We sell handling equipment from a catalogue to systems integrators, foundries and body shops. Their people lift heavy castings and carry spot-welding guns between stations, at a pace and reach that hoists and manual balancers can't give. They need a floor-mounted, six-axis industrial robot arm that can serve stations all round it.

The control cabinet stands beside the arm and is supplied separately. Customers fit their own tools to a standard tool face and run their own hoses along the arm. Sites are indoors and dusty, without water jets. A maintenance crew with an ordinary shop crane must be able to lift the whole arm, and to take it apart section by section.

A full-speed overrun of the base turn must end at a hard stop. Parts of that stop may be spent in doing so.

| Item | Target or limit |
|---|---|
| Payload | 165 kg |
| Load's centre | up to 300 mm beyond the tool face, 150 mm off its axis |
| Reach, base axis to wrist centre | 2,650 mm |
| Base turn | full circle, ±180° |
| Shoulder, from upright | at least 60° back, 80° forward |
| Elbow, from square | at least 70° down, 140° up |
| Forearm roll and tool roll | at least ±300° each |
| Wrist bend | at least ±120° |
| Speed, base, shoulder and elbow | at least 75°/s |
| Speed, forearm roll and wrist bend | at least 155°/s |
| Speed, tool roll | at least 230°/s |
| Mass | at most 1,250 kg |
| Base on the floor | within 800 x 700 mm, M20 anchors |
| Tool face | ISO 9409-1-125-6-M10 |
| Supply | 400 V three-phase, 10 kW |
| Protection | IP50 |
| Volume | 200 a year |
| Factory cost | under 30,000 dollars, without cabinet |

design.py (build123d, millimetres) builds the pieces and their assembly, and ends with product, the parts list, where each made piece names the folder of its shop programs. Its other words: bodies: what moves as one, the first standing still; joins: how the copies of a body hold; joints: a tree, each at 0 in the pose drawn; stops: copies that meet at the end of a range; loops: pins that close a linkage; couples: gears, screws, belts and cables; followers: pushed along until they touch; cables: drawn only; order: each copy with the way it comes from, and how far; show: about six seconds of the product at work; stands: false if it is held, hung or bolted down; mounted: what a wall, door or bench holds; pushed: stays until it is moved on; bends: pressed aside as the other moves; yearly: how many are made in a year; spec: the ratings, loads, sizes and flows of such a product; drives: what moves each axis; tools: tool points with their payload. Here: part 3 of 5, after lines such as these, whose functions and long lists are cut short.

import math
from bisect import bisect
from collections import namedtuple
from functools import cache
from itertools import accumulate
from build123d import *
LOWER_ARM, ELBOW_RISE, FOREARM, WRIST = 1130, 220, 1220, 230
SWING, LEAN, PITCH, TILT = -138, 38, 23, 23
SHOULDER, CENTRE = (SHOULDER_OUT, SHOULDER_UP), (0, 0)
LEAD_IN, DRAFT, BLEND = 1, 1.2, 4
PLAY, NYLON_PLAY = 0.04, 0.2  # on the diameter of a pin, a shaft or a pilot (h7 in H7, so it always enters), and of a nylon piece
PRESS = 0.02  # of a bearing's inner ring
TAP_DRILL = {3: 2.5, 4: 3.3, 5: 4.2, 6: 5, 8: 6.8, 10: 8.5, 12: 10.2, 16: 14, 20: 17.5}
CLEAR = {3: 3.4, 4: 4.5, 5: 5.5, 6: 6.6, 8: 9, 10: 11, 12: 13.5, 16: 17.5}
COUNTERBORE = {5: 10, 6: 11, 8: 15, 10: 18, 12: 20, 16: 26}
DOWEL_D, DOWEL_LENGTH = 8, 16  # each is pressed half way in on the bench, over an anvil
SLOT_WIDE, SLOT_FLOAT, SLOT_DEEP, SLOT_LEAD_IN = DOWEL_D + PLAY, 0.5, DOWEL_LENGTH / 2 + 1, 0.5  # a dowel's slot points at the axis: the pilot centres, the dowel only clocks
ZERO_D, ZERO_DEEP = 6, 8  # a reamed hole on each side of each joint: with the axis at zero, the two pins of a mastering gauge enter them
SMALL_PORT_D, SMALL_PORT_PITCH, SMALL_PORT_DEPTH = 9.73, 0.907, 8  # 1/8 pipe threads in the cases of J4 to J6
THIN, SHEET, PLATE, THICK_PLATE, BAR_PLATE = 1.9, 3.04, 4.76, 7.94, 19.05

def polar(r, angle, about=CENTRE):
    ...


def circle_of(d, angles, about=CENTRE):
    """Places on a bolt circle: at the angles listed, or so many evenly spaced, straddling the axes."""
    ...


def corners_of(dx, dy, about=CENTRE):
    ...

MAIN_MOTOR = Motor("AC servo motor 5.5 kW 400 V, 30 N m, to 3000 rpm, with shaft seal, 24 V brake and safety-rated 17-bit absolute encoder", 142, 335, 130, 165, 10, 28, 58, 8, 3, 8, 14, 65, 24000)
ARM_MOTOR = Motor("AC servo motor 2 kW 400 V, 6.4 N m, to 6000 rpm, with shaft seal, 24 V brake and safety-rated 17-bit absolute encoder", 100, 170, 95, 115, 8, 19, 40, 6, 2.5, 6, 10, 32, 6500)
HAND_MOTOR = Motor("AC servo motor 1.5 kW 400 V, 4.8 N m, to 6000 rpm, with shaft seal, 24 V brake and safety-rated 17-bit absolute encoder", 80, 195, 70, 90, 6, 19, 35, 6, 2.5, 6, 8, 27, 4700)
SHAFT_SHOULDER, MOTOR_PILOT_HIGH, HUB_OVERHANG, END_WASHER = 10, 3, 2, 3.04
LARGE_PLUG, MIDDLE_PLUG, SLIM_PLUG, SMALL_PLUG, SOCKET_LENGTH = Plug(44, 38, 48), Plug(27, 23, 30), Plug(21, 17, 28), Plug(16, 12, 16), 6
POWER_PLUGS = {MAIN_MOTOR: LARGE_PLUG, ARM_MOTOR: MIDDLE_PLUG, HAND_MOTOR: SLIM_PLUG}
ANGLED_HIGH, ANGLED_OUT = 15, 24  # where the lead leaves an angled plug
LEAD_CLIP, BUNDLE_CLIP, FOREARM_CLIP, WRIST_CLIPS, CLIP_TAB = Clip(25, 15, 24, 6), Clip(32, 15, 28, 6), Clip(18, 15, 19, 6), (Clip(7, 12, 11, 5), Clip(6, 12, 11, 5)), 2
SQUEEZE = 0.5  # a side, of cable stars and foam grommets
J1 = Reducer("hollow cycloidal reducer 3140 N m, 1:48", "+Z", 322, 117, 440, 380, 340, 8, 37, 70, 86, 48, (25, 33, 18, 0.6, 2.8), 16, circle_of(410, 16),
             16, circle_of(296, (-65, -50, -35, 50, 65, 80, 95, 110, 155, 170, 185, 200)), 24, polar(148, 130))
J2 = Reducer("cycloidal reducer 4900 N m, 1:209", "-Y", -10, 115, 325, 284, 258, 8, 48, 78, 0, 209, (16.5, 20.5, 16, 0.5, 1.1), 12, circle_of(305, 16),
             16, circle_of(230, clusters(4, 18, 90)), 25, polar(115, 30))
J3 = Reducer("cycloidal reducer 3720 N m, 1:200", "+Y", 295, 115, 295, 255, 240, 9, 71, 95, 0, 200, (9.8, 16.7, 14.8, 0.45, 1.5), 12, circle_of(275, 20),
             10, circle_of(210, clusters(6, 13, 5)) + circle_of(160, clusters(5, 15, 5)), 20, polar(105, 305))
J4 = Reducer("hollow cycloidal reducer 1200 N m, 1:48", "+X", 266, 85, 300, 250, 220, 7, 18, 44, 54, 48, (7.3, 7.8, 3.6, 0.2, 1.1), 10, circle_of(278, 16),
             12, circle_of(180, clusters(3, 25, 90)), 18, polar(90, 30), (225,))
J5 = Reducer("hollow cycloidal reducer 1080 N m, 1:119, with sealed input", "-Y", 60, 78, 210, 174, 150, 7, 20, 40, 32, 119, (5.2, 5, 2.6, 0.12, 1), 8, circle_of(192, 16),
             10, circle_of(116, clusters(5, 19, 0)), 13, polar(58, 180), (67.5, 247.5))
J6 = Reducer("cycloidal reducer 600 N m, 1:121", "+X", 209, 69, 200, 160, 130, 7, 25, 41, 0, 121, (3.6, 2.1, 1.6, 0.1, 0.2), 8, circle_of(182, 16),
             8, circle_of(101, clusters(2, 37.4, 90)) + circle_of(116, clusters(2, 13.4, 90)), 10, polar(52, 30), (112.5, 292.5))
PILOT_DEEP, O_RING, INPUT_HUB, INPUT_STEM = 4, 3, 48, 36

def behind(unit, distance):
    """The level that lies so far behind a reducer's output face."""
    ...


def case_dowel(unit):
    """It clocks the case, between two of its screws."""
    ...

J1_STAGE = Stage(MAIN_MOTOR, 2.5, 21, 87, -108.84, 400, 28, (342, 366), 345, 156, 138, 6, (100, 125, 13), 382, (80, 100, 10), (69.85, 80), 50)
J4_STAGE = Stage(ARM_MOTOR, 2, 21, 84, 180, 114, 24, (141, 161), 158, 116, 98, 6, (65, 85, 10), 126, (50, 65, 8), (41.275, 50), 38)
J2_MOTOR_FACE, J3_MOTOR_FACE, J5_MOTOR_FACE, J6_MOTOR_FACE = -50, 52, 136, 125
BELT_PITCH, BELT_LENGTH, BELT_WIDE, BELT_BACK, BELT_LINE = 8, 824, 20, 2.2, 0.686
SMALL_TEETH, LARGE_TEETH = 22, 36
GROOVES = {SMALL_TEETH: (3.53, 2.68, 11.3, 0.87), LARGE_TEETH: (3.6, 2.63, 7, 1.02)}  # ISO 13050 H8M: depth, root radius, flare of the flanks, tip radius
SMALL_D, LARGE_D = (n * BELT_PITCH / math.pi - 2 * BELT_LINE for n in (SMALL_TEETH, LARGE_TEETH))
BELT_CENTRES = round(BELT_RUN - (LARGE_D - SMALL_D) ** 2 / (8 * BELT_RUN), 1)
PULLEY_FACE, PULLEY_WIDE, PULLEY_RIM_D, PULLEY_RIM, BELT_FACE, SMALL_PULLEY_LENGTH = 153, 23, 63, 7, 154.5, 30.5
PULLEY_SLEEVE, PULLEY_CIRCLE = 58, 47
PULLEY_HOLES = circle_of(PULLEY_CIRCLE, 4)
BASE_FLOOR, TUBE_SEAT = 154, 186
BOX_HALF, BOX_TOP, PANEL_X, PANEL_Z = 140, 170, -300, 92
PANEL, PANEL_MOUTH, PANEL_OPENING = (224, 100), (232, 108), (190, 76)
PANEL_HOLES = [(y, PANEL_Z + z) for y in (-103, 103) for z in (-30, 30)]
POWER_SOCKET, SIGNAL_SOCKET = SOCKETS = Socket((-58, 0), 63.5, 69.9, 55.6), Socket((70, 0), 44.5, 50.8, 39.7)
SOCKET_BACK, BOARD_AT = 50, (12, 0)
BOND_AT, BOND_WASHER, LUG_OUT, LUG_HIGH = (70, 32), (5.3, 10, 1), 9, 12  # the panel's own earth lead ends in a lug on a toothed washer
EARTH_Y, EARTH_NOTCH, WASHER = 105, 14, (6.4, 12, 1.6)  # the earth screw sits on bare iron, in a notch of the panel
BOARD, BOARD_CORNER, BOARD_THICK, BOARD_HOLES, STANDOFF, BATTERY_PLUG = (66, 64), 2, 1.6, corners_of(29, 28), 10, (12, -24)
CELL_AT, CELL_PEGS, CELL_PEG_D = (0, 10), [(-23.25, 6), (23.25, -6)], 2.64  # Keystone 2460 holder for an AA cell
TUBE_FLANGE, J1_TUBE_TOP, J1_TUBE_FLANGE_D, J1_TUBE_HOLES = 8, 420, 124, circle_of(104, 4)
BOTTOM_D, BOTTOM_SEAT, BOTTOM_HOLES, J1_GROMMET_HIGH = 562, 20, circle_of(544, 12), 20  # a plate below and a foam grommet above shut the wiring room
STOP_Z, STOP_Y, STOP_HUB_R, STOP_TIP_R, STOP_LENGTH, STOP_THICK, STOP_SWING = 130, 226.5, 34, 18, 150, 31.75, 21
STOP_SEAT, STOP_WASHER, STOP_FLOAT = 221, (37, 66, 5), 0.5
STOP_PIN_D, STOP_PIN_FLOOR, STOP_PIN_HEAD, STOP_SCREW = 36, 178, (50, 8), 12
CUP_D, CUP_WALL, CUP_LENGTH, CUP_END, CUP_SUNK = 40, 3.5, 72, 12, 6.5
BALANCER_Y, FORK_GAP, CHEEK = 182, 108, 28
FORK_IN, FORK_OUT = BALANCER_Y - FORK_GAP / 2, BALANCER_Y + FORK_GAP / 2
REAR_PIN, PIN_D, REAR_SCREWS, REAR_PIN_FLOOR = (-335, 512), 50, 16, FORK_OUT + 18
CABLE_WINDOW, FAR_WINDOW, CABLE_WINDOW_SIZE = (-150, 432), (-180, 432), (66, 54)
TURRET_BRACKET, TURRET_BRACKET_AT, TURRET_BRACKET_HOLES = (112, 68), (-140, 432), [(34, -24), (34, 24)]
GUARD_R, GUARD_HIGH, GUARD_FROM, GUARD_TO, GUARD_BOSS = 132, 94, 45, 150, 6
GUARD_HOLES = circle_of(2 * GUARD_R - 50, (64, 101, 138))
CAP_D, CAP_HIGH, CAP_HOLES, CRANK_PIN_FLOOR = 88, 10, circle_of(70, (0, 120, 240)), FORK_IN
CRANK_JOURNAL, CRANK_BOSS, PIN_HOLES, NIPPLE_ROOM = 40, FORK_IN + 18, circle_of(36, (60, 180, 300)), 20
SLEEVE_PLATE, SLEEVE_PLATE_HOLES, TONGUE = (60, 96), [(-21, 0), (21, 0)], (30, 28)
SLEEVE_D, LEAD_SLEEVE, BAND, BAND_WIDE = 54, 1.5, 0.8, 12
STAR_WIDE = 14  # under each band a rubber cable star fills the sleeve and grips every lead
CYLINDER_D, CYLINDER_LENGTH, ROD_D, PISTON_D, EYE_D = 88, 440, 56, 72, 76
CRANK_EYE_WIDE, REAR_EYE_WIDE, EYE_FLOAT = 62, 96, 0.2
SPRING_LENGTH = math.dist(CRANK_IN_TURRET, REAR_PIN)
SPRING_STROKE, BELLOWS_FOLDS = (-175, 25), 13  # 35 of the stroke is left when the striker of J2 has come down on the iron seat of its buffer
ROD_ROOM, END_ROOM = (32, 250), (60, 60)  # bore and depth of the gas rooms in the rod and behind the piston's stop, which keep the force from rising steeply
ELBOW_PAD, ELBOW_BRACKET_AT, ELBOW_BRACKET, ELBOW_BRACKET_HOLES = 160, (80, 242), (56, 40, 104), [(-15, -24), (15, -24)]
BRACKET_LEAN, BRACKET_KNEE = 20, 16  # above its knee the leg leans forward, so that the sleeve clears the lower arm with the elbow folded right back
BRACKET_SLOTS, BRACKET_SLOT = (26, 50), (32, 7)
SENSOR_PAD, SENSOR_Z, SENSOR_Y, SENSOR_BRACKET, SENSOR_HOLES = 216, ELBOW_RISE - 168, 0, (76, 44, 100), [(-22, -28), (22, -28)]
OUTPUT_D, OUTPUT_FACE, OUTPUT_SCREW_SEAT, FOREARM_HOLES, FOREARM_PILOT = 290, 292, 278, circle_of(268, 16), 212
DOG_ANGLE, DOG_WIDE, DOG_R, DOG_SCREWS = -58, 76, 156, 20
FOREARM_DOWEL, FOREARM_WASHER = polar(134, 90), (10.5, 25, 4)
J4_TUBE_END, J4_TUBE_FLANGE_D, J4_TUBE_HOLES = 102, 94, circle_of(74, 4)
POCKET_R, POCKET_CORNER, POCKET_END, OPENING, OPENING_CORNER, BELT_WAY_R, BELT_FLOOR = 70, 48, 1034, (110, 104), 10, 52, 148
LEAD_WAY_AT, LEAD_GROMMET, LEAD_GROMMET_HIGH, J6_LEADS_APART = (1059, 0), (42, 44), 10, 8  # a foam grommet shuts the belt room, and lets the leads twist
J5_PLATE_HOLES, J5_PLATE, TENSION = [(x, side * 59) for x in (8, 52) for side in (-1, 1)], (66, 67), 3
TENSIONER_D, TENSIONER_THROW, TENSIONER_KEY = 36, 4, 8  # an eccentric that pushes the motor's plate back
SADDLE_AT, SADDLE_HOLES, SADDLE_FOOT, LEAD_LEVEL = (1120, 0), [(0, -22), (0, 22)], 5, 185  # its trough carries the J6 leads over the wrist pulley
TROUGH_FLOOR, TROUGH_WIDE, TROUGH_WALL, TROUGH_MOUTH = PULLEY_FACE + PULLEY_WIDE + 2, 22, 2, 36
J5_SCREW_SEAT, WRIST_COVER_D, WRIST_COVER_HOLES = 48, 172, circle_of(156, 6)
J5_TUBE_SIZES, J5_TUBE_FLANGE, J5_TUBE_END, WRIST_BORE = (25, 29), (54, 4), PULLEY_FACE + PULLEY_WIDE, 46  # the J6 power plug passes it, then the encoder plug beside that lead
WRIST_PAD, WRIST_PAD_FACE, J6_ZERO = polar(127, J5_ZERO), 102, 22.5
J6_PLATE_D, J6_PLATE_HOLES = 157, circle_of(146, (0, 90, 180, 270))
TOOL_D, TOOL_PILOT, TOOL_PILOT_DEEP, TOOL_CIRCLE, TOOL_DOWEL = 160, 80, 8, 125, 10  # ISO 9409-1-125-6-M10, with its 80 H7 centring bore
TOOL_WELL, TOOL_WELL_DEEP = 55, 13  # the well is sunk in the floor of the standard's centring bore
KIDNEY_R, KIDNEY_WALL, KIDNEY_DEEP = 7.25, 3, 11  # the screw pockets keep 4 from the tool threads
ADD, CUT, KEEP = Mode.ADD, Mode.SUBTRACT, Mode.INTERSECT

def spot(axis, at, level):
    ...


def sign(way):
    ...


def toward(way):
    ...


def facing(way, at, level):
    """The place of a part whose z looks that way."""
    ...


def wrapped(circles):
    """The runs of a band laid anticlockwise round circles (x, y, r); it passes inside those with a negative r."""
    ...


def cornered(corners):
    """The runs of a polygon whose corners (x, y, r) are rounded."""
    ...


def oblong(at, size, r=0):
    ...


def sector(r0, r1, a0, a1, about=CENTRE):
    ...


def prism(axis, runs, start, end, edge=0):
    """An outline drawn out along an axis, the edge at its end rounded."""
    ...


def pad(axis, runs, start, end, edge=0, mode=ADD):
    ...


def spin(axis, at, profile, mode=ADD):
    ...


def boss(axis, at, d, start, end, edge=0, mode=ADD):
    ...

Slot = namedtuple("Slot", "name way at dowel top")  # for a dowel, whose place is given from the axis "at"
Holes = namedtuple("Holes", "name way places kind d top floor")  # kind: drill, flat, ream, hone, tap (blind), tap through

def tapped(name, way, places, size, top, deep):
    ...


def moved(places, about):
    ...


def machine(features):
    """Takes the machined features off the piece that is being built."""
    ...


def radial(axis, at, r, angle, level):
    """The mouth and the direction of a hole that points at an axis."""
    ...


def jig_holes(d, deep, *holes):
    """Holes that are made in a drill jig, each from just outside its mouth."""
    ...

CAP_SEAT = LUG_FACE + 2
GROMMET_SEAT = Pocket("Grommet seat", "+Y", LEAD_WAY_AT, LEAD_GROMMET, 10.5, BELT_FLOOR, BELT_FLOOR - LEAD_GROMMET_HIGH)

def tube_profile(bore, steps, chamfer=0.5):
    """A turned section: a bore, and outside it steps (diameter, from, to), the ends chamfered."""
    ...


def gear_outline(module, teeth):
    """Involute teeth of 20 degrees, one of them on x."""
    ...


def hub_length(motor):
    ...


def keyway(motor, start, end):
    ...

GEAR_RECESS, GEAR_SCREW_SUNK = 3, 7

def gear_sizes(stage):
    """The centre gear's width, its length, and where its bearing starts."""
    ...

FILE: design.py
def centre_gear_profile(stage, unit):
    width, length, shoulder = gear_sizes(stage)
    steps = [(stage.module * (stage.wheel + 2), 0, width), (stage.bearing[0] + 7, width, shoulder), (stage.bearing[0] + PRESS, shoulder, length - 0.5)]
    r = stage.sleeve / 2
    return [(unit.bore / 2, GEAR_RECESS), (r, GEAR_RECESS), (r, 0.5), (r + 0.5, 0), *tube_profile(unit.bore, steps)[2:]]


def centre_gear_cuts(stage):
    width, places = gear_sizes(stage)[0], circle_of(stage.circle, 6)
    return [Holes("Screw seats", "+Z", places, "flat", COUNTERBORE[stage.screw], width, width - GEAR_SCREW_SUNK),
            Holes("Screw holes", "+Z", places, "drill", CLEAR[stage.screw], width - GEAR_SCREW_SUNK, GEAR_RECESS - 0.5)]


def centre_gear(stage, unit):
    with BuildPart() as gear:
        spin("Z", CENTRE, centre_gear_profile(stage, unit))
        pad("Z", gear_outline(stage.module, stage.wheel), -1, 60, mode=KEEP)
        machine(centre_gear_cuts(stage))
    return gear.part


def make_j1_centre_gear():
    return centre_gear(J1_STAGE, J1)


def make_j4_centre_gear():
    return centre_gear(J4_STAGE, J4)


def turned_piece(profile, features=()):
    with BuildPart() as piece:
        spin("Z", CENTRE, profile)
        machine(features)
    return piece.part


BUSH_DEEP, BUSH_LIP, TUBE_PILOT = 14, 6, 11
BARB, BARB_FROM, BARB_PLAY = 0.5, 8, 0.2  # a wear bush snaps behind a square shoulder in its tube


def bush_seat(stage):
    return math.ceil(stage.tube[0]) + 2


def cable_tube_profile(stage, flange_d, length, pilot_side):
    """From the flange's bearing face at z = 0; the long end takes the wear bush."""
    (bore, d), seat = stage.tube, bush_seat(stage) / 2
    steps = [(d - PLAY, -TUBE_PILOT, 0), (flange_d, 0, TUBE_FLANGE), (d, TUBE_FLANGE, length)] if pilot_side else [(flange_d, -TUBE_FLANGE, 0), (d - PLAY, 0, length)]
    return [*tube_profile(bore, steps, 1)[:-2], (seat + 0.8, length), (seat, length - 1.6), (seat, length - BARB_FROM), (seat + BARB, length - BARB_FROM),
            (seat + BARB, length - BUSH_DEEP), (bore / 2, length - BUSH_DEEP)]


J1_TUBE = cable_tube_profile(J1_STAGE, J1_TUBE_FLANGE_D, J1_TUBE_TOP - TUBE_SEAT, True)
J1_TUBE_CUTS = [Holes("Flange holes", "-Z", J1_TUBE_HOLES, "drill", CLEAR[6], 0, TUBE_FLANGE + 0.5)]
J4_TUBE = cable_tube_profile(J4_STAGE, J4_TUBE_FLANGE_D, OUTPUT_SCREW_SEAT - J4_TUBE_END, False)
J4_TUBE_CUTS = [Holes("Flange holes", "-Z", J4_TUBE_HOLES, "drill", CLEAR[6], -TUBE_FLANGE, 0.5)]


def make_j1_cable_tube():
    return turned_piece(J1_TUBE, J1_TUBE_CUTS)


def make_j4_cable_tube():
    return turned_piece(J4_TUBE, J4_TUBE_CUTS)


def bush_profile(stage):
    seat = bush_seat(stage)
    r, tip, crest = (seat - NYLON_PLAY / 2) / 2, 1 - BUSH_DEEP, -BARB_FROM - BARB_PLAY
    plain = tube_profile(seat - 7, [(2 * r, tip, 0), (stage.tube[1] - 1, 0, BUSH_LIP)], 1)
    return [*plain[:2], (r - 0.5, tip), (r + BARB, tip + 2.5), (r + BARB, crest), (r, crest), *plain[4:]]


def make_j1_wear_bush():
    return turned_piece(bush_profile(J1_STAGE))


def make_j4_wear_bush():
    return turned_piece(bush_profile(J4_STAGE))


J5_TUBE = tube_profile(J5_TUBE_SIZES[0], [(J5_TUBE_FLANGE[0] - NYLON_PLAY, 0.1 - J5_TUBE_FLANGE[1], 0), (J5_TUBE_SIZES[1], 0, J5_TUBE_END - J5.face)], 0.3)
J5_TUBE_BELLS = (((0, 5), (0.7, 2), (2.5, 0)), ((1.2, 0), (0.4, -1.5), (0, -4)))  # both mouths flare with the leads' bends: out from the bore, along from the end
J5_TUBE[:2], J5_TUBE[-2:] = (moved(bell, (J5_TUBE_SIZES[0] / 2, J5_TUBE[k][1])) for bell, k in zip(J5_TUBE_BELLS, (1, -2)))


def make_j5_cable_tube():
    """It turns with the wrist, and keeps the J6 leads off the reducer's fast input."""
    return turned_piece(J5_TUBE)


def make_lead_saddle():
    """A trough from which the leads drop into the J5 cable tube; they lie loose in it, free to twist."""
    under, top, reach = TROUGH_FLOOR - BELT_FLOOR, LEAD_LEVEL + 5 - BELT_FLOOR, FOREARM - SADDLE_AT[0]
    mouth, half = TROUGH_MOUTH, TROUGH_WIDE / 2 + TROUGH_WALL
    with BuildPart() as saddle:
        pad("Z", oblong(CENTRE, (14, 58), 4), 0, SADDLE_FOOT)
        pad("Y", cornered([(-7, 0), (7, 0), (7, under), (-7, under)]), -half, half)
        pad("Z", oblong((reach / 2 - 3.5, 0), (reach + 7, 2 * half)), under, top)
        boss("Z", (reach, 0), mouth + 3 * TROUGH_WALL, under, top)
        pad("Z", oblong((reach / 2 - 5, 0), (reach + 10, TROUGH_WIDE)), under + TROUGH_WALL, top + 1, mode=CUT)
        boss("Z", (reach, 0), mouth, under - 1, top + 1, mode=CUT)
        spin("Z", (reach, 0), [(0, under + 1), (mouth / 2, under + 1), (mouth / 2 + 1, under + TROUGH_WALL), (0, under + TROUGH_WALL)], CUT)
        with Locations(*SADDLE_HOLES):
            Hole(CLEAR[5] / 2)
    return saddle.part


def recessed(profile, d, deep, bore):
    """A turned section with a pilot recess in its lower face."""
    z = profile[1][1]
    return [(bore / 2, z + deep), (d / 2, z + deep), (d / 2, z + LEAD_IN), (d / 2 + LEAD_IN, z), *profile[2:]]


OUTPUT_HIGH, OUTPUT_FLOOR, OUTPUT_DISH = OUTPUT_FACE - J4.face, OUTPUT_SCREW_SEAT - J4.face, FOREARM_PILOT - 10
OUTPUT_PLATE = [*recessed(tube_profile(J4_STAGE.tube[1], [(OUTPUT_D, -PILOT_DEEP, OUTPUT_HIGH), (FOREARM_PILOT - PLAY, OUTPUT_HIGH, OUTPUT_HIGH + 5)], 1), J4.carrier, PILOT_DEEP, J4_STAGE.tube[1])[:-2],
                (OUTPUT_DISH / 2, OUTPUT_HIGH + 5), (OUTPUT_DISH / 2, OUTPUT_FLOOR), (J4_STAGE.tube[1] / 2 + 1, OUTPUT_FLOOR), (J4_STAGE.tube[1] / 2, OUTPUT_FLOOR - 1)]
OUTPUT_PLATE_CUTS = [Holes("Carrier screw holes", "+Z", J4.holes, "drill", CLEAR[J4.screw], OUTPUT_FLOOR, -0.5),
                     Slot("Carrier dowel slot", "-Z", CENTRE, J4.dowel, 0),
                     Holes("Cable tube threads", "+Z", J4_TUBE_HOLES, "tap through", 6, OUTPUT_FLOOR, -2.5),
                     Holes("Forearm dowel hole", "+Z", [FOREARM_DOWEL], "ream", DOWEL_D, OUTPUT_HIGH, OUTPUT_HIGH - DOWEL_LENGTH / 2 - 1),
                     tapped("Forearm threads", "+Z", FOREARM_HOLES, 10, OUTPUT_HIGH, 21)]
DOG_X, DOG_THREAD_DEEP = 268, 10
DOG_ON_PLATE = Rot(0, 0, DOG_ANGLE) * Pos(0, 0, DOG_X - J4.face)
DOG_THREADS = [DOG_ON_PLATE * facing("+X", (y, BAR_PLATE / 2), math.sqrt(OUTPUT_D ** 2 / 4 - y * y)) for y in (-DOG_SCREWS, DOG_SCREWS)]


def make_output_plate():
    with BuildPart() as plate:
        spin("Z", CENTRE, OUTPUT_PLATE)
        machine(OUTPUT_PLATE_CUTS)
        with Locations(*DOG_THREADS):
            Hole(3, DOG_THREAD_DEEP)
    return plate.part


TOOL_HIGH = WRIST - J6.face
TOOL_FLANGE = [(0, 0), *recessed(tube_profile(1, [(TOOL_D, -PILOT_DEEP, TOOL_HIGH)], 1), J6.carrier, PILOT_DEEP, 0)[1:-2],
               (TOOL_PILOT / 2 + LEAD_IN, TOOL_HIGH), (TOOL_PILOT / 2, TOOL_HIGH - LEAD_IN), (TOOL_PILOT / 2, TOOL_HIGH - TOOL_PILOT_DEEP),
               (TOOL_WELL / 2, TOOL_HIGH - TOOL_PILOT_DEEP), (TOOL_WELL / 2, TOOL_HIGH - TOOL_WELL_DEEP), (0, TOOL_HIGH - TOOL_WELL_DEEP)]
KIDNEYS = (90, 210, 330)
SIGHT_D = 7.5  # the carrier's dowel is seen through it as the flange goes on
TOOL_FLANGE_CUTS = [Holes("Carrier screw holes", "+Z", J6.holes, "drill", CLEAR[J6.screw], TOOL_HIGH - KIDNEY_DEEP, -0.5),
                    tapped("Tool threads", "+Z", circle_of(TOOL_CIRCLE, [60 * k for k in range(6)]), 10, TOOL_HIGH, 13),
                    Holes("Tool dowel hole", "+Z", circle_of(TOOL_CIRCLE, [270]), "ream", TOOL_DOWEL, TOOL_HIGH, TOOL_HIGH - 10),
                    Slot("Carrier dowel slot", "-Z", CENTRE, J6.dowel, 0),
                    Holes("Sight hole", "+Z", [J6.dowel], "drill", SIGHT_D, TOOL_HIGH, SLOT_DEEP - 0.5)]
TOOL_ZERO = radial("Z", CENTRE, TOOL_D / 2, J6_ZERO, 4)


def kidney(angle, inset=0):
    """The outline of the pocket round one group of screws, turned to that angle."""
    heads = [complex(*at) * complex(*polar(1, -KIDNEYS[0])) for at in J6.holes]
    heads = [at * complex(*polar(1, angle)) for at in sorted((at for at in heads if at.real > 0.8 * abs(at)), key=lambda at: at.imag)]
    return wrapped([*((at.real, at.imag, KIDNEY_R - inset) for at in heads), (*CENTRE, -TOOL_PILOT / 2 - KIDNEY_WALL - inset)])


def make_tool_flange():
    with BuildPart() as flange:
        spin("Z", CENTRE, TOOL_FLANGE)
        for angle in KIDNEYS:
            pad("Z", kidney(angle), TOOL_HIGH - KIDNEY_DEEP, TOOL_HIGH + 1, mode=CUT)
        machine(TOOL_FLANGE_CUTS)
        jig_holes(ZERO_D, ZERO_DEEP, TOOL_ZERO)
    return flange.part


J6_PLATE_HIGH, J6_PLATE_SUNK = behind(J6, J6.length) - J6_MOTOR_FACE, 6
J6_PLATE = recessed(tube_profile(42, [(J6_PLATE_D, 0, J6_PLATE_HIGH), (J6.carrier + 1 - PLAY, J6_PLATE_HIGH, J6_PLATE_HIGH + 2)]), HAND_MOTOR.pilot, PILOT_DEEP, 42)
J6_PLATE_CUTS = [Holes("Screw seats", "-Z", J6_PLATE_HOLES, "flat", 9, 0, J6_PLATE_SUNK),
                 Holes("Screw holes", "-Z", J6_PLATE_HOLES, "drill", CLEAR[5], J6_PLATE_SUNK, J6_PLATE_HIGH + 2.5),
                 tapped("Motor threads", "-Z", circle_of(HAND_MOTOR.circle, 4), HAND_MOTOR.screw, 0, 12)]


def make_j6_motor_plate():
    return turned_piece(J6_PLATE, J6_PLATE_CUTS)


def pulley_groove(d, teeth, angle=0):
    """The runs of one groove, anticlockwise from the rim to the rim: tip radius, flank, root, flank, tip radius."""
    deep, root, flare, tip = GROOVES[teeth]
    centre, along = complex(d / 2 - deep + root), complex(*polar(1, flare))
    foot = centre + 1j * along * (root + tip)
    flank = math.sqrt((d / 2 - tip) ** 2 - (foot / along).imag ** 2) - (foot / along).real
    nose = foot + along * flank
    out, crown = nose / abs(nose), nose / abs(nose) - 1j * along
    half = [centre + 1j * along * root, nose - 1j * along * tip, nose + crown / abs(crown) * tip, nose + out * tip]
    turned = [p * complex(*polar(1, angle)) for p in (*(p.conjugate() for p in half[::-1]), centre - root, *half)]
    points = [(p.real, p.imag) for p in turned]
    return [tuple(points[a:b]) for a, b in ((0, 3), (2, 4), (3, 6), (5, 7), (6, 9))]


def groove_angles(teeth):
    """A tooth lies on x, over the keyway."""
    return [360 * (k + 0.5) / teeth for k in range(teeth)]


def pulley_teeth(d, teeth, start, end):
    grooves = [pulley_groove(d, teeth, angle) for angle in groove_angles(teeth)]
    outline = [run for groove, following in zip(grooves, [*grooves[1:], grooves[0]]) for run in (*groove, (groove[-1][-1], following[0][0]))]
    pad("Z", outline, start, end)


SMALL_PULLEY = tube_profile(ARM_MOTOR.shaft, [(PULLEY_RIM_D, 0, PULLEY_RIM), (SMALL_D, PULLEY_RIM, SMALL_PULLEY_LENGTH)])
LARGE_PULLEY = recessed(tube_profile(J5.bore, [(LARGE_D, 0, PULLEY_WIDE)]), PULLEY_SLEEVE, GEAR_RECESS, J5.bore)
LARGE_PULLEY_CUTS = [Holes("Screw seats", "+Z", PULLEY_HOLES, "flat", COUNTERBORE[5], PULLEY_WIDE, PULLEY_WIDE - 11),
                     Holes("Screw holes", "+Z", PULLEY_HOLES, "drill", CLEAR[5], PULLEY_WIDE - 11, GEAR_RECESS - 0.5)]


def make_motor_pulley():
    with BuildPart() as pulley:
        boss("Z", CENTRE, PULLEY_RIM_D + 2, -1, PULLEY_RIM)
        pulley_teeth(SMALL_D, SMALL_TEETH, PULLEY_RIM, SMALL_PULLEY_LENGTH + 1)
        spin("Z", CENTRE, SMALL_PULLEY, KEEP)
        keyway(ARM_MOTOR, -1, SMALL_PULLEY_LENGTH + 1)
    return pulley.part


def make_wrist_pulley():
    with BuildPart() as pulley:
        pulley_teeth(LARGE_D, LARGE_TEETH, -1, PULLEY_WIDE + 1)
        spin("Z", CENTRE, LARGE_PULLEY, KEEP)
        machine(LARGE_PULLEY_CUTS)
    return pulley.part


CRANK_PIN_TIP = CRANK_PIN_FLOOR + 1  # the pin is screwed to its cap, and so can't turn
CRANK_PIN_LENGTH, REAR_PIN_LENGTH = CAP_SEAT - CRANK_PIN_TIP, REAR_PIN_FLOOR - FORK_IN + CHEEK
CRANK_SHOULDER, CRANK_OUTLET = BALANCER_Y + CRANK_EYE_WIDE / 2 + EYE_FLOAT - CRANK_PIN_TIP, BALANCER_Y + 15 - CRANK_PIN_TIP
CRANK_PIN = tube_profile(0, [(CRANK_JOURNAL - PLAY, 0, CRANK_SHOULDER), (PIN_D - PLAY, CRANK_SHOULDER, CRANK_PIN_LENGTH)], 1)
CRANK_PIN_CUTS = [tapped("Screw threads", "+Z", PIN_HOLES, 6, CRANK_PIN_LENGTH, 14), tapped("Nipple and puller thread", "+Z", [CENTRE], 10, CRANK_PIN_LENGTH, 16),
                  Holes("Grease way", "+Z", [CENTRE], "drill", TAP_DRILL[10], CRANK_PIN_LENGTH, CRANK_OUTLET - 2)]
CRANK_BUSH = tube_profile(CRANK_JOURNAL, [(PIN_D - PLAY, 0, BALANCER_Y - CRANK_EYE_WIDE / 2 - EYE_FLOAT - CRANK_PIN_FLOOR)], 0.8)
GREASE_WAY, GREASE_OUTLET = TAP_DRILL[6], CHEEK + FORK_GAP - 35  # to the eye's bush
REAR_PIN_PROFILE = tube_profile(0, [(PIN_D - PLAY, 0, REAR_PIN_LENGTH)], 1)
REAR_PIN_CUTS = [tapped("Screw threads", "+Z", [(0, -REAR_SCREWS), (0, REAR_SCREWS)], 8, REAR_PIN_LENGTH, 18), tapped("Nipple thread", "+Z", [CENTRE], 6, REAR_PIN_LENGTH, 9),
                 Holes("Grease way", "+Z", [CENTRE], "drill", GREASE_WAY, REAR_PIN_LENGTH, GREASE_OUTLET - 3)]
CAP = tube_profile(NIPPLE_ROOM, [(CAP_D, 0, CAP_HIGH)], 1)
CAP_CUTS = [Holes("Screw seats", "+Z", CAP_HOLES + PIN_HOLES, "flat", COUNTERBORE[6], CAP_HIGH, CAP_HIGH - 6), Holes("Screw holes", "+Z", CAP_HOLES + PIN_HOLES, "drill", CLEAR[6], CAP_HIGH - 6, -0.5)]


def make_crank_pin():
    with BuildPart() as pin:
        add(turned_piece(CRANK_PIN, CRANK_PIN_CUTS))
        machine([Holes("Grease outlet", "+X", [(0, CRANK_OUTLET)], "drill", 4, CRANK_JOURNAL / 2, 0)])
    return pin.part


def make_crank_bush():
    return turned_piece(CRANK_BUSH)


def make_rear_pin():
    with BuildPart() as pin:
        add(turned_piece(REAR_PIN_PROFILE, REAR_PIN_CUTS))
        machine([Holes("Grease outlet", "-X", [(0, GREASE_OUTLET)], "drill", 4, -PIN_D / 2, 0)])
    return pin.part


def make_pin_cap():
    return turned_piece(CAP, CAP_CUTS)


STOP_PIN_SHANK = STOP_Y + STOP_THICK + STOP_FLOAT - STOP_PIN_FLOOR
STOP_PIN_LENGTH = STOP_PIN_SHANK + STOP_PIN_HEAD[1]
STOP_PIN = tube_profile(0, [(STOP_PIN_D - 2 * PLAY, 0, STOP_PIN_SHANK), (STOP_PIN_HEAD[0], STOP_PIN_SHANK, STOP_PIN_LENGTH)], LEAD_IN)
STOP_PIN_CUTS = [Holes("Screw hole", "+Z", [CENTRE], "drill", CLEAR[STOP_SCREW], STOP_PIN_LENGTH, -0.5)]
CUP_BORE = CUP_D - 2 * CUP_WALL
CRUSH_CUP = [*tube_profile(0, [(CUP_D, 0, CUP_LENGTH)], LEAD_IN)[:3], *tube_profile(CUP_BORE, [(CUP_D, 0, CUP_LENGTH)], 0.3)[4:], (CUP_BORE / 2, CUP_END), (0, CUP_END)]
CRUSH_CUP_CUTS = [Holes("Screw seat", "-Z", [CENTRE], "flat", COUNTERBORE[6], 0, CUP_SUNK), Holes("Screw hole", "-Z", [CENTRE], "drill", CLEAR[6], CUP_SUNK, CUP_END + 0.5)]


def make_stop_pin():
    """Its screw draws it down on the floor of its bore, so that the dog stays free under its head."""
    return turned_piece(STOP_PIN, STOP_PIN_CUTS)


def make_crush_cup():
    """Its wall folds like a bellows, and its thin screw buckles inside it."""
    return turned_piece(CRUSH_CUP, CRUSH_CUP_CUTS)


# ---------------------------------------------------------------- sheet pieces: thickness, outline, round holes (place, d), other openings
Flat = namedtuple("Flat", "thickness outline holes openings", defaults=((),))


def disc(d):
    return [((d / 2, 0), (0, d / 2), (-d / 2, 0)), ((-d / 2, 0), (0, -d / 2), (d / 2, 0))]


def sized(places, d):
    return [(at, d) for at in places]


def flat_piece(flat):
    with BuildPart() as piece:
        pad("Z", flat.outline, 0, flat.thickness)
        for opening in flat.openings:
            pad("Z", opening, 0, flat.thickness, mode=CUT)
        for at, d in flat.holes:
            with Locations(at):
                Hole(d / 2)
    return piece.part


PANEL_SOCKET_HOLES = [p for socket in SOCKETS for p in corners_of(socket.holes / 2, socket.holes / 2, socket.at)]
STANDOFF_HOLES = moved(BOARD_HOLES, BOARD_AT)
STANDOFF_D = 4.2
PANEL_NOTCH = [(x, side * EARTH_NOTCH / 2, r) for side in (-1, 1) for x, r in ((PANEL[0] / 2, 2), (EARTH_Y - EARTH_NOTCH / 2, 6))[::-side]]
CONNECTOR_PANEL = Flat(PLATE, cornered([*((*at, 8) for at in corners_of(PANEL[0] / 2, PANEL[1] / 2)), *PANEL_NOTCH]),
                       [(socket.at, socket.shell + 1) for socket in SOCKETS] + sized(moved(PANEL_HOLES, (0, -PANEL_Z)), CLEAR[6])
                       + sized(PANEL_SOCKET_HOLES, 4) + sized(STANDOFF_HOLES, STANDOFF_D) + [(BOND_AT, 5)])
J1_WASHER = Flat(END_WASHER, disc(42), [(CENTRE, CLEAR[MAIN_MOTOR.end_screw])])
J4_WASHER = Flat(END_WASHER, disc(32), [(CENTRE, CLEAR[ARM_MOTOR.end_screw])])
PULLEY_WASHER = Flat(END_WASHER, disc(PULLEY_RIM_D), [(CENTRE, CLEAR[ARM_MOTOR.end_screw])])
WRIST_COVER = Flat(SHEET, disc(WRIST_COVER_D), sized(WRIST_COVER_HOLES, CLEAR[5]))
MOTOR_PLATE = Flat(THICK_PLATE, cornered([(x, side * J5_PLATE[1], r) for x, side, r in ((-J5_PLATE[1], 1, POCKET_CORNER), (-J5_PLATE[1], -1, POCKET_CORNER), (J5_PLATE[0], -1, 6), (J5_PLATE[0], 1, 6))]),
                   [(CENTRE, ARM_MOTOR.pilot + 0.3), *sized(circle_of(ARM_MOTOR.circle, 4), ARM_MOTOR.screw)],
                   [oblong(at, (CLEAR[6] + 2 * TENSION, CLEAR[6]), CLEAR[6] / 2) for at in J5_PLATE_HOLES])
TENSIONER = Flat(PLATE, disc(TENSIONER_D), [((0, -TENSIONER_THROW), CLEAR[6])], [cornered(circle_of((TENSIONER_KEY + 0.3) / math.cos(math.pi / 6), range(0, 360, 60), (0, 8.5)))])
STOP_DOG = Flat(STOP_THICK, wrapped([(*CENTRE, STOP_HUB_R), (0, STOP_LENGTH, STOP_TIP_R)]), [(CENTRE, STOP_PIN_D + STOP_FLOAT)])

BOTTOM_PLATE = Flat(SHEET, disc(BOTTOM_D), sized(BOTTOM_HOLES, CLEAR[5]))


def tongued(wide, long, ends):
    """A plate with a tongue for a sleeve clamp at one end of its y, or at both."""
    w, h, t, reach = wide / 2, long / 2, TONGUE[0] / 2, long / 2 + TONGUE[1]
    upper = [(w, h, 5), (t, h, 3), (t, reach, 3), (-t, reach, 3), (-t, h, 3), (-w, h, 5)]
    return cornered(upper + ([(-x, -y, r) for x, y, r in upper] if ends == 2 else [(-w, -h, 5), (w, -h, 5)]))


SLEEVE_PLATE_FLAT = Flat(PLATE, tongued(*SLEEVE_PLATE, 2), sized(SLEEVE_PLATE_HOLES, CLEAR[6]))
GROMMET_AT, GROMMET = (0, CABLE_WINDOW[0] - TURRET_BRACKET_AT[0]), (CABLE_WINDOW_SIZE[1] - 6, CABLE_WINDOW_SIZE[0] - 8)
TURRET_BRACKET_FLAT = Flat(PLATE, tongued(*TURRET_BRACKET[::-1], 1), sized([(b, a) for a, b in TURRET_BRACKET_HOLES], CLEAR[6]),
                           [oblong(GROMMET_AT, GROMMET, 13)])
GUARD_FOOT = Flat(SHEET, sector(GUARD_R - 38, GUARD_R + 4, GUARD_FROM, GUARD_TO), sized(GUARD_HOLES, CLEAR[6]))
DOG_HALF = DOG_WIDE / 2
DOG_ROOT = math.sqrt(OUTPUT_D ** 2 / 4 - DOG_HALF ** 2)
DOG = Flat(BAR_PLATE, [((DOG_ROOT, DOG_HALF), (OUTPUT_D / 2, 0), (DOG_ROOT, -DOG_HALF)), *cornered([(DOG_ROOT, -DOG_HALF), (DOG_R - 6, -DOG_HALF), (DOG_R, 6 - DOG_HALF),
                                                                                                    (DOG_R, DOG_HALF - 6), (DOG_R - 6, DOG_HALF), (DOG_ROOT, DOG_HALF)])[:-1]], [])


def make_connector_panel():
    return flat_piece(CONNECTOR_PANEL)


def make_bottom_plate():
    return flat_piece(BOTTOM_PLATE)


def make_j1_end_washer():
    return flat_piece(J1_WASHER)


def make_j4_end_washer():
    return flat_piece(J4_WASHER)


def make_pulley_washer():
    return flat_piece(PULLEY_WASHER)


def make_wrist_cover():
    return flat_piece(WRIST_COVER)


def make_j5_motor_plate():
    return flat_piece(MOTOR_PLATE)


def make_belt_tensioner():
    return flat_piece(TENSIONER)


def make_stop_dog():
    return flat_piece(STOP_DOG)


def make_sleeve_plate():
    return flat_piece(SLEEVE_PLATE_FLAT)


def make_turret_bracket():
    return flat_piece(TURRET_BRACKET_FLAT)


def make_guard_foot():
    return flat_piece(GUARD_FOOT)


def make_guard_wall():
    with BuildPart() as wall:
        pad("Z", sector(GUARD_R - THIN, GUARD_R, GUARD_FROM, GUARD_TO), 0, GUARD_HIGH)
    return wall.part


DOG_HOLES, DOG_SEAT = [(y, BAR_PLATE / 2) for y in (-DOG_SCREWS, DOG_SCREWS)], DOG_R - 6.5
DOG_CUTS = [Holes("Screw seats", "+X", DOG_HOLES, "flat", COUNTERBORE[6], DOG_R, DOG_SEAT), Holes("Screw holes", "+X", DOG_HOLES, "drill", CLEAR[6], DOG_SEAT, DOG_ROOT)]


def make_index_dog():
    with BuildPart() as dog:
        add(flat_piece(DOG))
        machine(DOG_CUTS)
    return dog.part


def angle_bracket(thickness, wide, foot, leg, holes):
    """The foot lies on z = 0 and reaches to y = -foot; the leg stands up with its outside at y = 0."""
    with BuildPart() as bracket:
        pad("X", cornered([(-foot, 0), (0, 0, 2 * thickness), (0, leg), (-thickness, leg), (-thickness, thickness, thickness), (-foot, thickness)]), -wide / 2, wide / 2)
        with Locations(*holes):
            Hole(CLEAR[6] / 2, 2 * thickness)
    return bracket.part


def on_leg(across, along):
    """A place on the elbow bracket's leaning leg, from its knee."""
    place = complex(across, along) * complex(*polar(1, BRACKET_LEAN))
    return place.real, BRACKET_KNEE + place.imag


def elbow_leg():
    """The corners of that leg above its bend, anticlockwise: x, height, rounding."""
    half, tongue, shoulder = ELBOW_BRACKET[0] / 2, TONGUE[0] / 2, ELBOW_BRACKET[2] - BRACKET_KNEE
    knee = half * math.tan(math.radians(BRACKET_LEAN / 2))
    top = [(half, shoulder, 3), (tongue, shoulder, 3), (tongue, shoulder + TONGUE[1], 3)]
    return [(half, BRACKET_KNEE + knee, 0), *((*on_leg(x, z), r) for x, z, r in top + [(-x, z, r) for x, z, r in top[::-1]]), (-half, BRACKET_KNEE - knee, 0)]


def elbow_slots():
    """The corners of the slots across that leg, which take the ties of a user's hoses."""
    long, wide = BRACKET_SLOT
    return [[(*on_leg(*at), 3) for at in corners_of(long / 2, wide / 2, (0, along))] for along in BRACKET_SLOTS]


def make_elbow_bracket():
    wide, foot, _ = ELBOW_BRACKET
    with BuildPart() as bracket:
        add(angle_bracket(PLATE, wide, foot, 2 * PLATE + 0.5, ELBOW_BRACKET_HOLES))
        pad("Y", cornered([(-wide / 2, 2 * PLATE), (wide / 2, 2 * PLATE), *elbow_leg()]), -PLATE, 0)
        for slot in elbow_slots():
            pad("Y", cornered(slot), -PLATE, 0, mode=CUT)
    return bracket.part


SENSOR_D, SENSOR_OUT = 12, DOG_X + 10 - SENSOR_PAD


def make_sensor_bracket():
    with BuildPart() as bracket:
        add(angle_bracket(PLATE, *SENSOR_BRACKET, SENSOR_HOLES))
        boss("Y", (0, SENSOR_OUT), SENSOR_D, -10, 1, mode=CUT)  # M12 x 1
    return bracket.part


def make_battery_board():
    return flat_piece(Flat(BOARD_THICK, oblong(CENTRE, BOARD, BOARD_CORNER), sized(BOARD_HOLES, 3.2) + sized(moved(CELL_PEGS, CELL_AT), CELL_PEG_D)))


# ---------------------------------------------------------------- bought units
def motor_levels(motor):
    """Behind the flange face: the winding's ends, the brake's, and where the encoder cap starts."""
    return [-round(motor.length * share) for share in (0.09, 0.6, 0.66, 0.79, 0.83)]


def sockets_of(motor):
    """The plug, the way it looks and its place on the cap: for power and brake, and for the encoder."""
    z = (motor_levels(motor)[4] - motor.length) / 2
    if motor is MAIN_MOTOR:
        return [(LARGE_PLUG, "-Y", (0, z)), (SMALL_PLUG, "+X", (0, z))]
    return [(POWER_PLUGS[motor], "+X", (-SMALL_PLUG.d / 2 - 2, z)), (SMALL_PLUG, "+X", (POWER_PLUGS[motor].d / 2 + 2, z))]


def shaft_seal(motor):
    return motor.shaft + 6, motor.shaft + 22, 7


@cache
def motor_frame(motor):
    front, back, brake_front, brake_back, cap = motor_levels(motor)
    body_wide, bore, holes = motor.frame - 6, 0.42 * motor.frame, circle_of(motor.circle, 4)
    with BuildPart() as frame:
        pad("Z", oblong(CENTRE, (body_wide, body_wide), 0.1 * motor.frame), -motor.flange, cap, edge=2)
        pad("Z", oblong(CENTRE, (2 * motor.cap, 2 * motor.cap), 0.25 * motor.cap), cap, -motor.length, edge=0.1 * motor.cap)
        for at in holes:  # flutes, for the key
            pad("Z", oblong((1.18 * at[0], 1.18 * at[1]), (2 * motor.screw + 0.36 * abs(at[0]),) * 2, motor.screw * 0.9), -motor.flange, -motor.length - 1, mode=CUT)
        for a in (-0.2, -0.07, 0.07, 0.2):  # cooling grooves
            for side in (-1, 1):
                for at in ((a * motor.frame, side * body_wide / 2), (side * body_wide / 2, a * motor.frame)):
                    pad("Z", oblong(at, (5, 5)), front - 6, back, mode=CUT)
        for z in (back - 3, brake_back):  # joints of the brake housing
            add(prism("Z", oblong(CENTRE, (motor.frame, motor.frame)), z, z - 1.5) - prism("Z", oblong(CENTRE, (body_wide - 2, body_wide - 2)), z, z - 1.5), mode=CUT)
        pad("Z", oblong(CENTRE, (motor.frame, motor.frame), 0.09 * motor.frame), 0, -motor.flange)
        boss("Z", CENTRE, motor.pilot - PLAY, 0, MOTOR_PILOT_HIGH, edge=0.8)
        for plug, way, at in sockets_of(motor):
            boss(way[1], at, plug.thread, sign(way) * (motor.cap - 1), sign(way) * (motor.cap + SOCKET_LENGTH))
        journal = motor.shaft / 2 + 3 + PLAY / 2
        spin("Z", CENTRE, [(0, 5), (journal, 5), (journal, front), (bore, front), (bore, back), (journal, back), (journal, brake_front), (bore - 4, brake_front), (bore - 4, brake_back),
                           (6, brake_back), (6, cap - 2), (motor.cap - 5, cap - 2), (motor.cap - 5, 4 - motor.length), (0, 4 - motor.length)], CUT)
        boss("Z", CENTRE, shaft_seal(motor)[1], MOTOR_PILOT_HIGH + 1, MOTOR_PILOT_HIGH - shaft_seal(motor)[2], mode=CUT)
        for at in holes:
            boss("Z", at, CLEAR[motor.screw], 1, -motor.flange - 1, mode=CUT)
    return frame.part


@cache
def motor_stator(motor):
    front, back, *_ = motor_levels(motor)
    outer, inner, head = 0.42 * motor.frame, 0.25 * motor.frame + 0.5, 0.07 * motor.length
    return turned_piece([(inner + 2, front - 2), (outer - 4, front - 2), (outer - 4, front - head), (outer, front - head), (outer, back + head), (outer - 4, back + head),
                         (outer - 4, back + 2), (inner + 2, back + 2), (inner + 2, back + head), (inner, back + head), (inner, front - head), (inner + 2, front - head)])


@cache
def motor_rotor(motor):
    front, back, brake_front, brake_back, cap = motor_levels(motor)
    r, journal, magnet, head = (motor.shaft - PLAY / 2) / 2, motor.shaft / 2 + 3, 0.25 * motor.frame, 0.07 * motor.length
    with BuildPart() as rotor:
        spin("Z", CENTRE, [(0, motor.reach), (r - 0.8, motor.reach), (r, motor.reach - 0.8), (r, SHAFT_SHOULDER), (journal, SHAFT_SHOULDER), (journal, front - 0.05), (journal + 3, front - 0.05),
                           (journal + 3, front - head), (magnet, front - head), (magnet, back + head), (journal + 3, back + head), (journal + 3, back + 0.05), (journal, back + 0.05),
                           (journal, brake_front - 2), (0.3 * motor.frame, brake_front - 2), (0.3 * motor.frame, brake_front - 6), (5, brake_front - 6), (5, cap - 12), (0, cap - 12)])
        top = motor.shaft / 2 + motor.key_high
        pad("X", oblong((0, (SHAFT_SHOULDER + motor.reach) / 2), (motor.key - 0.02, motor.reach - SHAFT_SHOULDER - 6), motor.key / 2 - 0.01), r - 3, top)  # DIN 6885 key
        boss("Z", CENTRE, motor.end_screw, motor.reach + 1, motor.reach - 2.5 * motor.end_screw, mode=CUT)
    return rotor.part


@cache
def motor_brake(motor):
    _, _, front, back, _ = motor_levels(motor)
    return turned_piece([(7, front - 6.3), (0.42 * motor.frame - 4, front - 6.3), (0.42 * motor.frame - 4, back), (7, back)])


@cache
def motor_encoder(motor):
    cap = motor_levels(motor)[4]
    return turned_piece([(5.5, cap - 2), (motor.cap - 8, cap - 2), (motor.cap - 8, 8 - motor.length), (0, 8 - motor.length), (0, cap - 13), (5.5, cap - 13)])


def motor_seal(motor):
    """Its lip looks out, toward the grease."""
    return Pos(0, 0, MOTOR_PILOT_HIGH - shaft_seal(motor)[2]) * lip_seal(shaft_seal(motor))


@cache
def motor_plug(plug):
    r, nut, deep = plug.d / 2, 0.55 * plug.length, SOCKET_LENGTH + 0.5
    return turned_piece([(plug.thread / 2, 0), (r, 0), (r, nut), (0.8 * r, nut + 1), (0.7 * r, plug.length), (0, plug.length), (0, deep), (plug.thread / 2, deep)])


def make_angled_plug():
    r = SMALL_PLUG.d / 2
    with BuildPart() as plug:
        spin("Z", CENTRE, [(0, 0), (r, 0), (r, 9), (r - 1, 9.5), (r - 1, ANGLED_HIGH + r - 1, 3), (0, ANGLED_HIGH + r - 1)])
        boss("X", (0, ANGLED_HIGH), 10, 0, -ANGLED_OUT, edge=1)
        boss("Z", CENTRE, SMALL_PLUG.thread, -1, SOCKET_LENGTH + 0.5, mode=CUT)
    return plug.part


def reducer_sizes(unit):
    """Behind the output face: where the bearings and the gear train lie; and the radii of the sun gear, the cranks' circle and the main bearings' bore."""
    flange, bearing = unit.grip + 3, round(0.08 * unit.length)
    hold = unit.length - 3 - round(0.07 * unit.length)
    sun, inner = (unit.bore / 2 + 9 if unit.bore else (INPUT_STEM / 2 if unit is not J6 else 11)), unit.carrier / 2 - bearing
    return flange, flange + bearing, hold - bearing, hold, sun, (inner + sun) / 2 - 2, inner


def levelled(unit, profile):
    """A section whose levels are given behind the output face."""
    return [(r, behind(unit, z)) for r, z in profile]


def crank_angles(unit):
    first = math.degrees(math.atan2(*unit.dowel[::-1]))
    return [first + 120 * k for k in range(3)]


def output_seal(unit):
    """The lip seal between a reducer's case and its carrier."""
    return unit.carrier, min(unit.carrier + 24, unit.body - 6), min(8, reducer_sizes(unit)[0] - unit.front - 0.5)


def case_ports(unit):
    return [radial(unit.way[1], CENTRE, unit.flange / 2, angle, behind(unit, (unit.top + unit.seat) / 2)) for angle in unit.ports]


# The grease leaves the J2 case through these. As the lower arm is fitted, one lies behind the carrier's dowel and passes the anvil
J2_CASE_WAYS = circle_of(226, [crank_angles(J2)[0] - LEAN + angle for angle in range(0, 360, 60)])


def reducer_case(unit):
    flange, train, train_end, hold, _, _, inner = reducer_sizes(unit)
    _, seal, seal_wide = output_seal(unit)
    r, body, groove = unit.carrier / 2 + 0.5, (unit.body - PLAY) / 2, unit.seat + 8
    with BuildPart() as case:
        spin(unit.way[1], CENTRE, levelled(unit, [
            (r, unit.front + seal_wide), (seal / 2, unit.front + seal_wide), (seal / 2, unit.front), (body, unit.front), (body, unit.top), (unit.flange / 2 - 1, unit.top), (unit.flange / 2, unit.top + 1), (unit.flange / 2, unit.seat - 1.5), (unit.flange / 2 - 1.5, unit.seat),
            (body, unit.seat), (body, groove - 2), (body - 0.8 * O_RING, groove - 2), (body - 0.8 * O_RING, groove + 2), (body, groove + 2), (body, unit.length - 1), (body - 1, unit.length),
            *([(0, unit.length), (0, unit.length - 2.5), (r, unit.length - 2.5)] if unit is J2 else [(r, unit.length)]), (r, train_end), (inner + 2, train_end), (inner + 2, train), (r, train)]))
        add([Solid.make_cylinder(d / 2, unit.seat - unit.top, Plane(spot(unit.way, at, behind(unit, unit.seat)), z_dir=toward(unit.way)))
             for at, d in [*sized(unit.case_holes, CLEAR[unit.case_screw]), (case_dowel(unit), DOWEL_D)]], mode=CUT)
        for angle, grease in zip(unit.ports, case_ports(unit)):  # each opens into a groove beside the discs
            jig_holes(SMALL_PORT_D, SMALL_PORT_DEPTH, grease)
            jig_holes(6, unit.flange / 2 - inner, grease)
            boss(unit.way[1], polar(inner + 3, angle), 6, behind(unit, train + 0.5), behind(unit, max(unit.top + 16, train + 8)), mode=CUT)
        for at in J2_CASE_WAYS * (unit is J2):
            boss("Y", at, 30, behind(unit, unit.length + 1), behind(unit, unit.length - 3), mode=CUT)
        for at in J6_PLATE_HOLES * (unit is J6):
            boss("X", at, 5, behind(unit, unit.length), behind(unit, unit.length - 12), mode=CUT)
    return case.part


def reducer_carrier(unit):
    flange, train, train_end, hold, sun, cranks, inner = reducer_sizes(unit)
    axis, r = unit.way[1], (unit.carrier - PLAY) / 2
    bore = unit.bore / 2 + 6 + PLAY if unit.bore else input_hub(unit) / 2 + 2
    with BuildPart() as carrier:
        shut = 0 if unit is J6 else bore
        spin(axis, CENTRE, levelled(unit, [(shut, 0), (r - 1, 0), (r, 1), (r, flange), (inner, flange), (inner, train), (shut, train)]))
        spin(axis, CENTRE, levelled(unit, [(bore, train_end), (inner, train_end), (inner, hold), (r, hold), (r, unit.length - 3), (bore, unit.length - 3)]))
        for angle in crank_angles(unit):  # posts
            boss(axis, polar(cranks, angle + 60), min(2 * sun - 6, 0.8 * (inner - sun)), behind(unit, train), behind(unit, train_end))
        add([Solid.make_cylinder(d / 2, deep, Plane(spot(axis, at, unit.face), z_dir=-toward(unit.way)))
             for at, d, deep in [*((at, unit.screw, unit.grip + 1.5) for at in unit.holes), (unit.dowel, DOWEL_D, DOWEL_LENGTH / 2)]], mode=CUT)
    return carrier.part


def reducer_train(unit):
    """Three planets on their cranks, and the two cycloid discs; simplified: no teeth or lobes."""
    _, train, train_end, _, sun, cranks, inner = reducer_sizes(unit)
    axis, step = unit.way[1], (train_end - train) / 5
    with BuildPart() as gears:
        for z in (train + step + 0.5, train + 3 * step):
            spin(axis, CENTRE, levelled(unit, [(max(sun, input_hub(unit) / 2) + 2, z), (inner + 1.5, z), (inner + 1.5, z + 2 * step - 1.5), (max(sun, input_hub(unit) / 2) + 2, z + 2 * step - 1.5)]))
        for angle in crank_angles(unit):
            boss(axis, polar(cranks, angle + 60), min(2 * sun - 6, 0.8 * (inner - sun)) + 3, behind(unit, train), behind(unit, train_end), mode=CUT)
            boss(axis, polar(cranks, angle), 0.45 * (inner - sun), behind(unit, train), behind(unit, train_end))
            boss(axis, polar(cranks, angle), 2 * (cranks - sun) - 0.4, behind(unit, train + 0.5), behind(unit, train + step - 0.5))
    return gears.part


def reducer_bearings(unit):
    """One of the two angular-contact main bearings."""
    flange, train, *_, inner = reducer_sizes(unit)
    r, wide = unit.carrier / 2 + 0.5 - PLAY / 2, train - flange - 0.05
    with BuildPart() as ring:
        spin(unit.way[1], CENTRE, levelled(unit, [(inner, flange), (r, flange), (r, flange + wide), (inner, flange + wide)]))
    return ring.part


def reducer_o_ring(unit):
    with BuildPart() as ring:
        with Locations(facing(unit.way, CENTRE, behind(unit, unit.seat + 8))):
            Torus(unit.body / 2 - 0.4 * O_RING, O_RING / 2)
    return ring.part


def input_hub(unit):
    return {J2.name: INPUT_HUB, J3.name: INPUT_HUB, J6.name: 32}.get(unit.name, 0)


def input_sleeve(unit, seat, flange_d, screw, circle, count):
    """The hollow input of J1, J4 or J5, with its sun gear, and the flange that takes a gear or pulley at the level seat."""
    _, train, train_end, _, sun, _, _ = reducer_sizes(unit)
    axis, r, wall, out = unit.way[1], unit.bore / 2, unit.bore / 2 + 6, (unit.face - seat) * sign(unit.way)
    with BuildPart() as sleeve:
        spin(axis, CENTRE, levelled(unit, [(r, min(out, 2)), (wall, min(out, 2)), (wall, max(out, unit.length - 3)), (r, max(out, unit.length - 3))]))
        spin(axis, CENTRE, levelled(unit, [(r, train + 0.05), (sun, train + 0.05), (sun, train_end - 0.05), (r, train_end - 0.05)]))
        back = out - math.copysign(SLEEVE_FLANGE, out)
        spin(axis, CENTRE, levelled(unit, [(r, out), ((flange_d - PLAY) / 2, out), ((flange_d - PLAY) / 2, back), (r, back)]))
        for at in circle_of(circle, count):
            boss(axis, at, screw, seat, behind(unit, back), mode=CUT)
    return sleeve.part


SLEEVE_FLANGE, INPUT_WEB = 14, 8


def input_gear(unit, motor, face):
    """The input gear of J2, J3 or J6, about the motor's shaft: a keyed hub, and a stem that reaches the planets."""
    _, train, train_end, _, sun, _, _ = reducer_sizes(unit)
    ends = [abs(behind(unit, z) - face) - SHAFT_SHOULDER for z in (train + 1, train + (train_end - train) / 5)]
    through = abs(behind(unit, unit.length - 3.5) - face) - SHAFT_SHOULDER if unit is J2 else 0
    hub, length = hub_length(motor), max(*ends, through, hub_length(motor) + INPUT_WEB)
    shoulder = min(hub + INPUT_WEB, min(ends) - 3)
    with BuildPart() as gear:
        spin("Z", CENTRE, tube_profile(CLEAR[motor.end_screw], [(input_hub(unit), 0, shoulder), (2 * sun, shoulder, length)], 1))
        boss("Z", CENTRE, motor.shaft, -1, hub, mode=CUT)
        boss("Z", CENTRE, COUNTERBORE[motor.end_screw], hub + INPUT_WEB, length + 1, mode=CUT)
        keyway(motor, -1, hub - 3)
    return gear.part


def bearing_ring(sizes, outer):
    """A deep-groove ball bearing's outer ring, or its inner ring with the balls' track."""
    bore, outside, wide = sizes
    mid, track = (bore + outside) / 4 + 1, [(0, 0), (0, 0.3 * wide), (1.5, 0.5 * wide), (0, 0.7 * wide), (0, wide)]
    return turned_piece([*((mid + dr + 0.03 * outer, z) for dr, z in track), *(((outside if outer else bore) / 2, z) for z in (wide, 0))])


@cache
def lip_seal(sizes):
    bore, outside, wide = sizes
    r, big = bore / 2, outside / 2 + 0.15
    return turned_piece([(r + 1, 0), (big, 0), (big, wide), (big - 1.5, wide), (big - 1.5, 1.5), (r + 2.5, 1.5), (r + 2.5, wide - 1.5), (r + 0.8, wide - 1.5), (r - 0.25, wide - 3), (r + 1, 2)])


def make_belt():
    with BuildPart() as belt:
        pad("Z", wrapped([(0, 0, SMALL_D / 2 + BELT_BACK), (BELT_CENTRES, 0, LARGE_D / 2 + BELT_BACK)]), 0, BELT_WIDE)
        pad("Z", wrapped([(0, 0, SMALL_D / 2), (BELT_CENTRES, 0, LARGE_D / 2)]), 0, BELT_WIDE, mode=CUT)  # its teeth are left off
    return belt.part


CYLINDER_NOSE, GLAND, PISTON = round(SPRING_LENGTH) - CYLINDER_LENGTH, 30, 20
PISTON_AT = CYLINDER_NOSE + GLAND + SPRING_STROKE[1]


def spring_eye(x, bore, wide):
    spin("Y", (x, 0), [(0, -wide / 2), (EYE_D / 2, -wide / 2, 2), (EYE_D / 2, wide / 2, 2), (0, wide / 2)])
    spin("Y", (x, 0), [(0, -wide / 2), (bore / 2 + LEAD_IN, -wide / 2), (bore / 2, LEAD_IN - wide / 2), (bore / 2, wide / 2 - LEAD_IN), (bore / 2 + LEAD_IN, wide / 2), (0, wide / 2)], CUT)


def make_spring_rod():
    with BuildPart() as rod:
        spin("X", CENTRE, [(0, 20), (30, 20), (30, 62), (ROD_D / 2, 62), (ROD_D / 2, PISTON_AT), (PISTON_D / 2, PISTON_AT), (PISTON_D / 2, PISTON_AT + PISTON), (0, PISTON_AT + PISTON)])
        boss("X", CENTRE, ROD_ROOM[0], PISTON_AT + PISTON, PISTON_AT + PISTON - ROD_ROOM[1], edge=6, mode=CUT)
        spring_eye(0, PIN_D, REAR_EYE_WIDE)
    return rod.part


def make_spring_cylinder():
    r, nose, end = CYLINDER_D / 2, CYLINDER_NOSE, PISTON_AT + PISTON - SPRING_STROKE[0]
    with BuildPart() as cylinder:
        spin("X", CENTRE, [(ROD_D / 2 + PLAY, nose), (r - 2, nose), (r - 2, nose + 16), (r, nose + 16, 1), (r, SPRING_LENGTH - 70, 10), (30, SPRING_LENGTH - 44), (30, SPRING_LENGTH - 20),
                           (0, SPRING_LENGTH - 20), (0, end), (PISTON_D / 2 + PLAY, end), (PISTON_D / 2 + PLAY, nose + GLAND), (ROD_D / 2 + PLAY, nose + GLAND)])
        boss("X", CENTRE, END_ROOM[0], end, end + END_ROOM[1], edge=6, mode=CUT)
        spring_eye(SPRING_LENGTH, CRANK_JOURNAL, CRANK_EYE_WIDE)
    return cylinder.part


def make_bellows():
    start, end, collar, cuff = 64, CYLINDER_NOSE - 2, 29.2, CYLINDER_D / 2 - 2  # the collar is stretched over the rod's neck
    folds = [(35 + 8 * (k % 2), start + (end - start) * k / (2 * BELLOWS_FOLDS)) for k in range(1, 2 * BELLOWS_FOLDS)]
    inside = [(collar, 46), (collar, start), *folds, (cuff, end), (cuff, end + 16)]
    with BuildPart() as bellows:
        spin("X", CENTRE, inside + [(r + 2, x) for r, x in inside[::-1]])
    return bellows.part


def make_bellows_band():
    """It is crimped over the cuff and the end of the barrel."""
    r, start = CYLINDER_D / 2, CYLINDER_NOSE + 8
    with BuildPart() as band:
        spin("X", CENTRE, [(r, start), (r + BAND, start), (r + BAND, start + 14), (r, start + 14)])
    return band.part


@cache
def lead_clip(sizes):
    """Its loop lies along y, beside its screw."""
    loop, half = (-sizes.out, sizes.d / 2 + CLIP_TAB), sizes.wide / 2
    with BuildPart() as clip:
        pad("Z", oblong(((half - sizes.out) / 2, 0), (sizes.out + half, sizes.wide), 3), 0, CLIP_TAB)
        boss("Y", loop, sizes.d + 3.6, -half, half)
        boss("Y", loop, sizes.d, -sizes.wide, sizes.wide, mode=CUT)
        Hole(CLEAR[sizes.screw] / 2)
    return clip.part


def make_cable_star():
    """The leads are pressed into its slits, and the band closes these on them. It is drawn with the sleeve's cloth round it."""
    with BuildPart() as star:
        boss("Z", CENTRE, SLEEVE_D + 2 * SQUEEZE, -STAR_WIDE / 2, STAR_WIDE / 2)
        for lead in CLIMBING:
            angle = math.degrees(math.atan2(*lead.across[::-1]))
            boss("Z", lead.across, lead.d, -STAR_WIDE, STAR_WIDE, mode=CUT)
            pad("Z", wrapped([(*lead.across, SQUEEZE), (*polar(SLEEVE_D, angle), SQUEEZE)]), -STAR_WIDE, STAR_WIDE, mode=CUT)
    return star.part


def make_j1_grommet():
    """Its slits are left off."""
    return flat_piece(Flat(J1_GROMMET_HIGH, disc(J1_STAGE.tube[1] + 2 * SQUEEZE), [(lead.across, lead.d) for lead in (*LEADS.values(), INDEX_LEAD)]))


def make_forearm_grommet():
    """Its slits are left off."""
    outline = oblong(CENTRE, [size + 2 * SQUEEZE for size in LEAD_GROMMET], GROMMET_SEAT.r + SQUEEZE)
    return flat_piece(Flat(LEAD_GROMMET_HIGH, outline, [((0, (k - 0.5) * J6_LEADS_APART), LEADS["J6", k].d) for k in (0, 1)]))
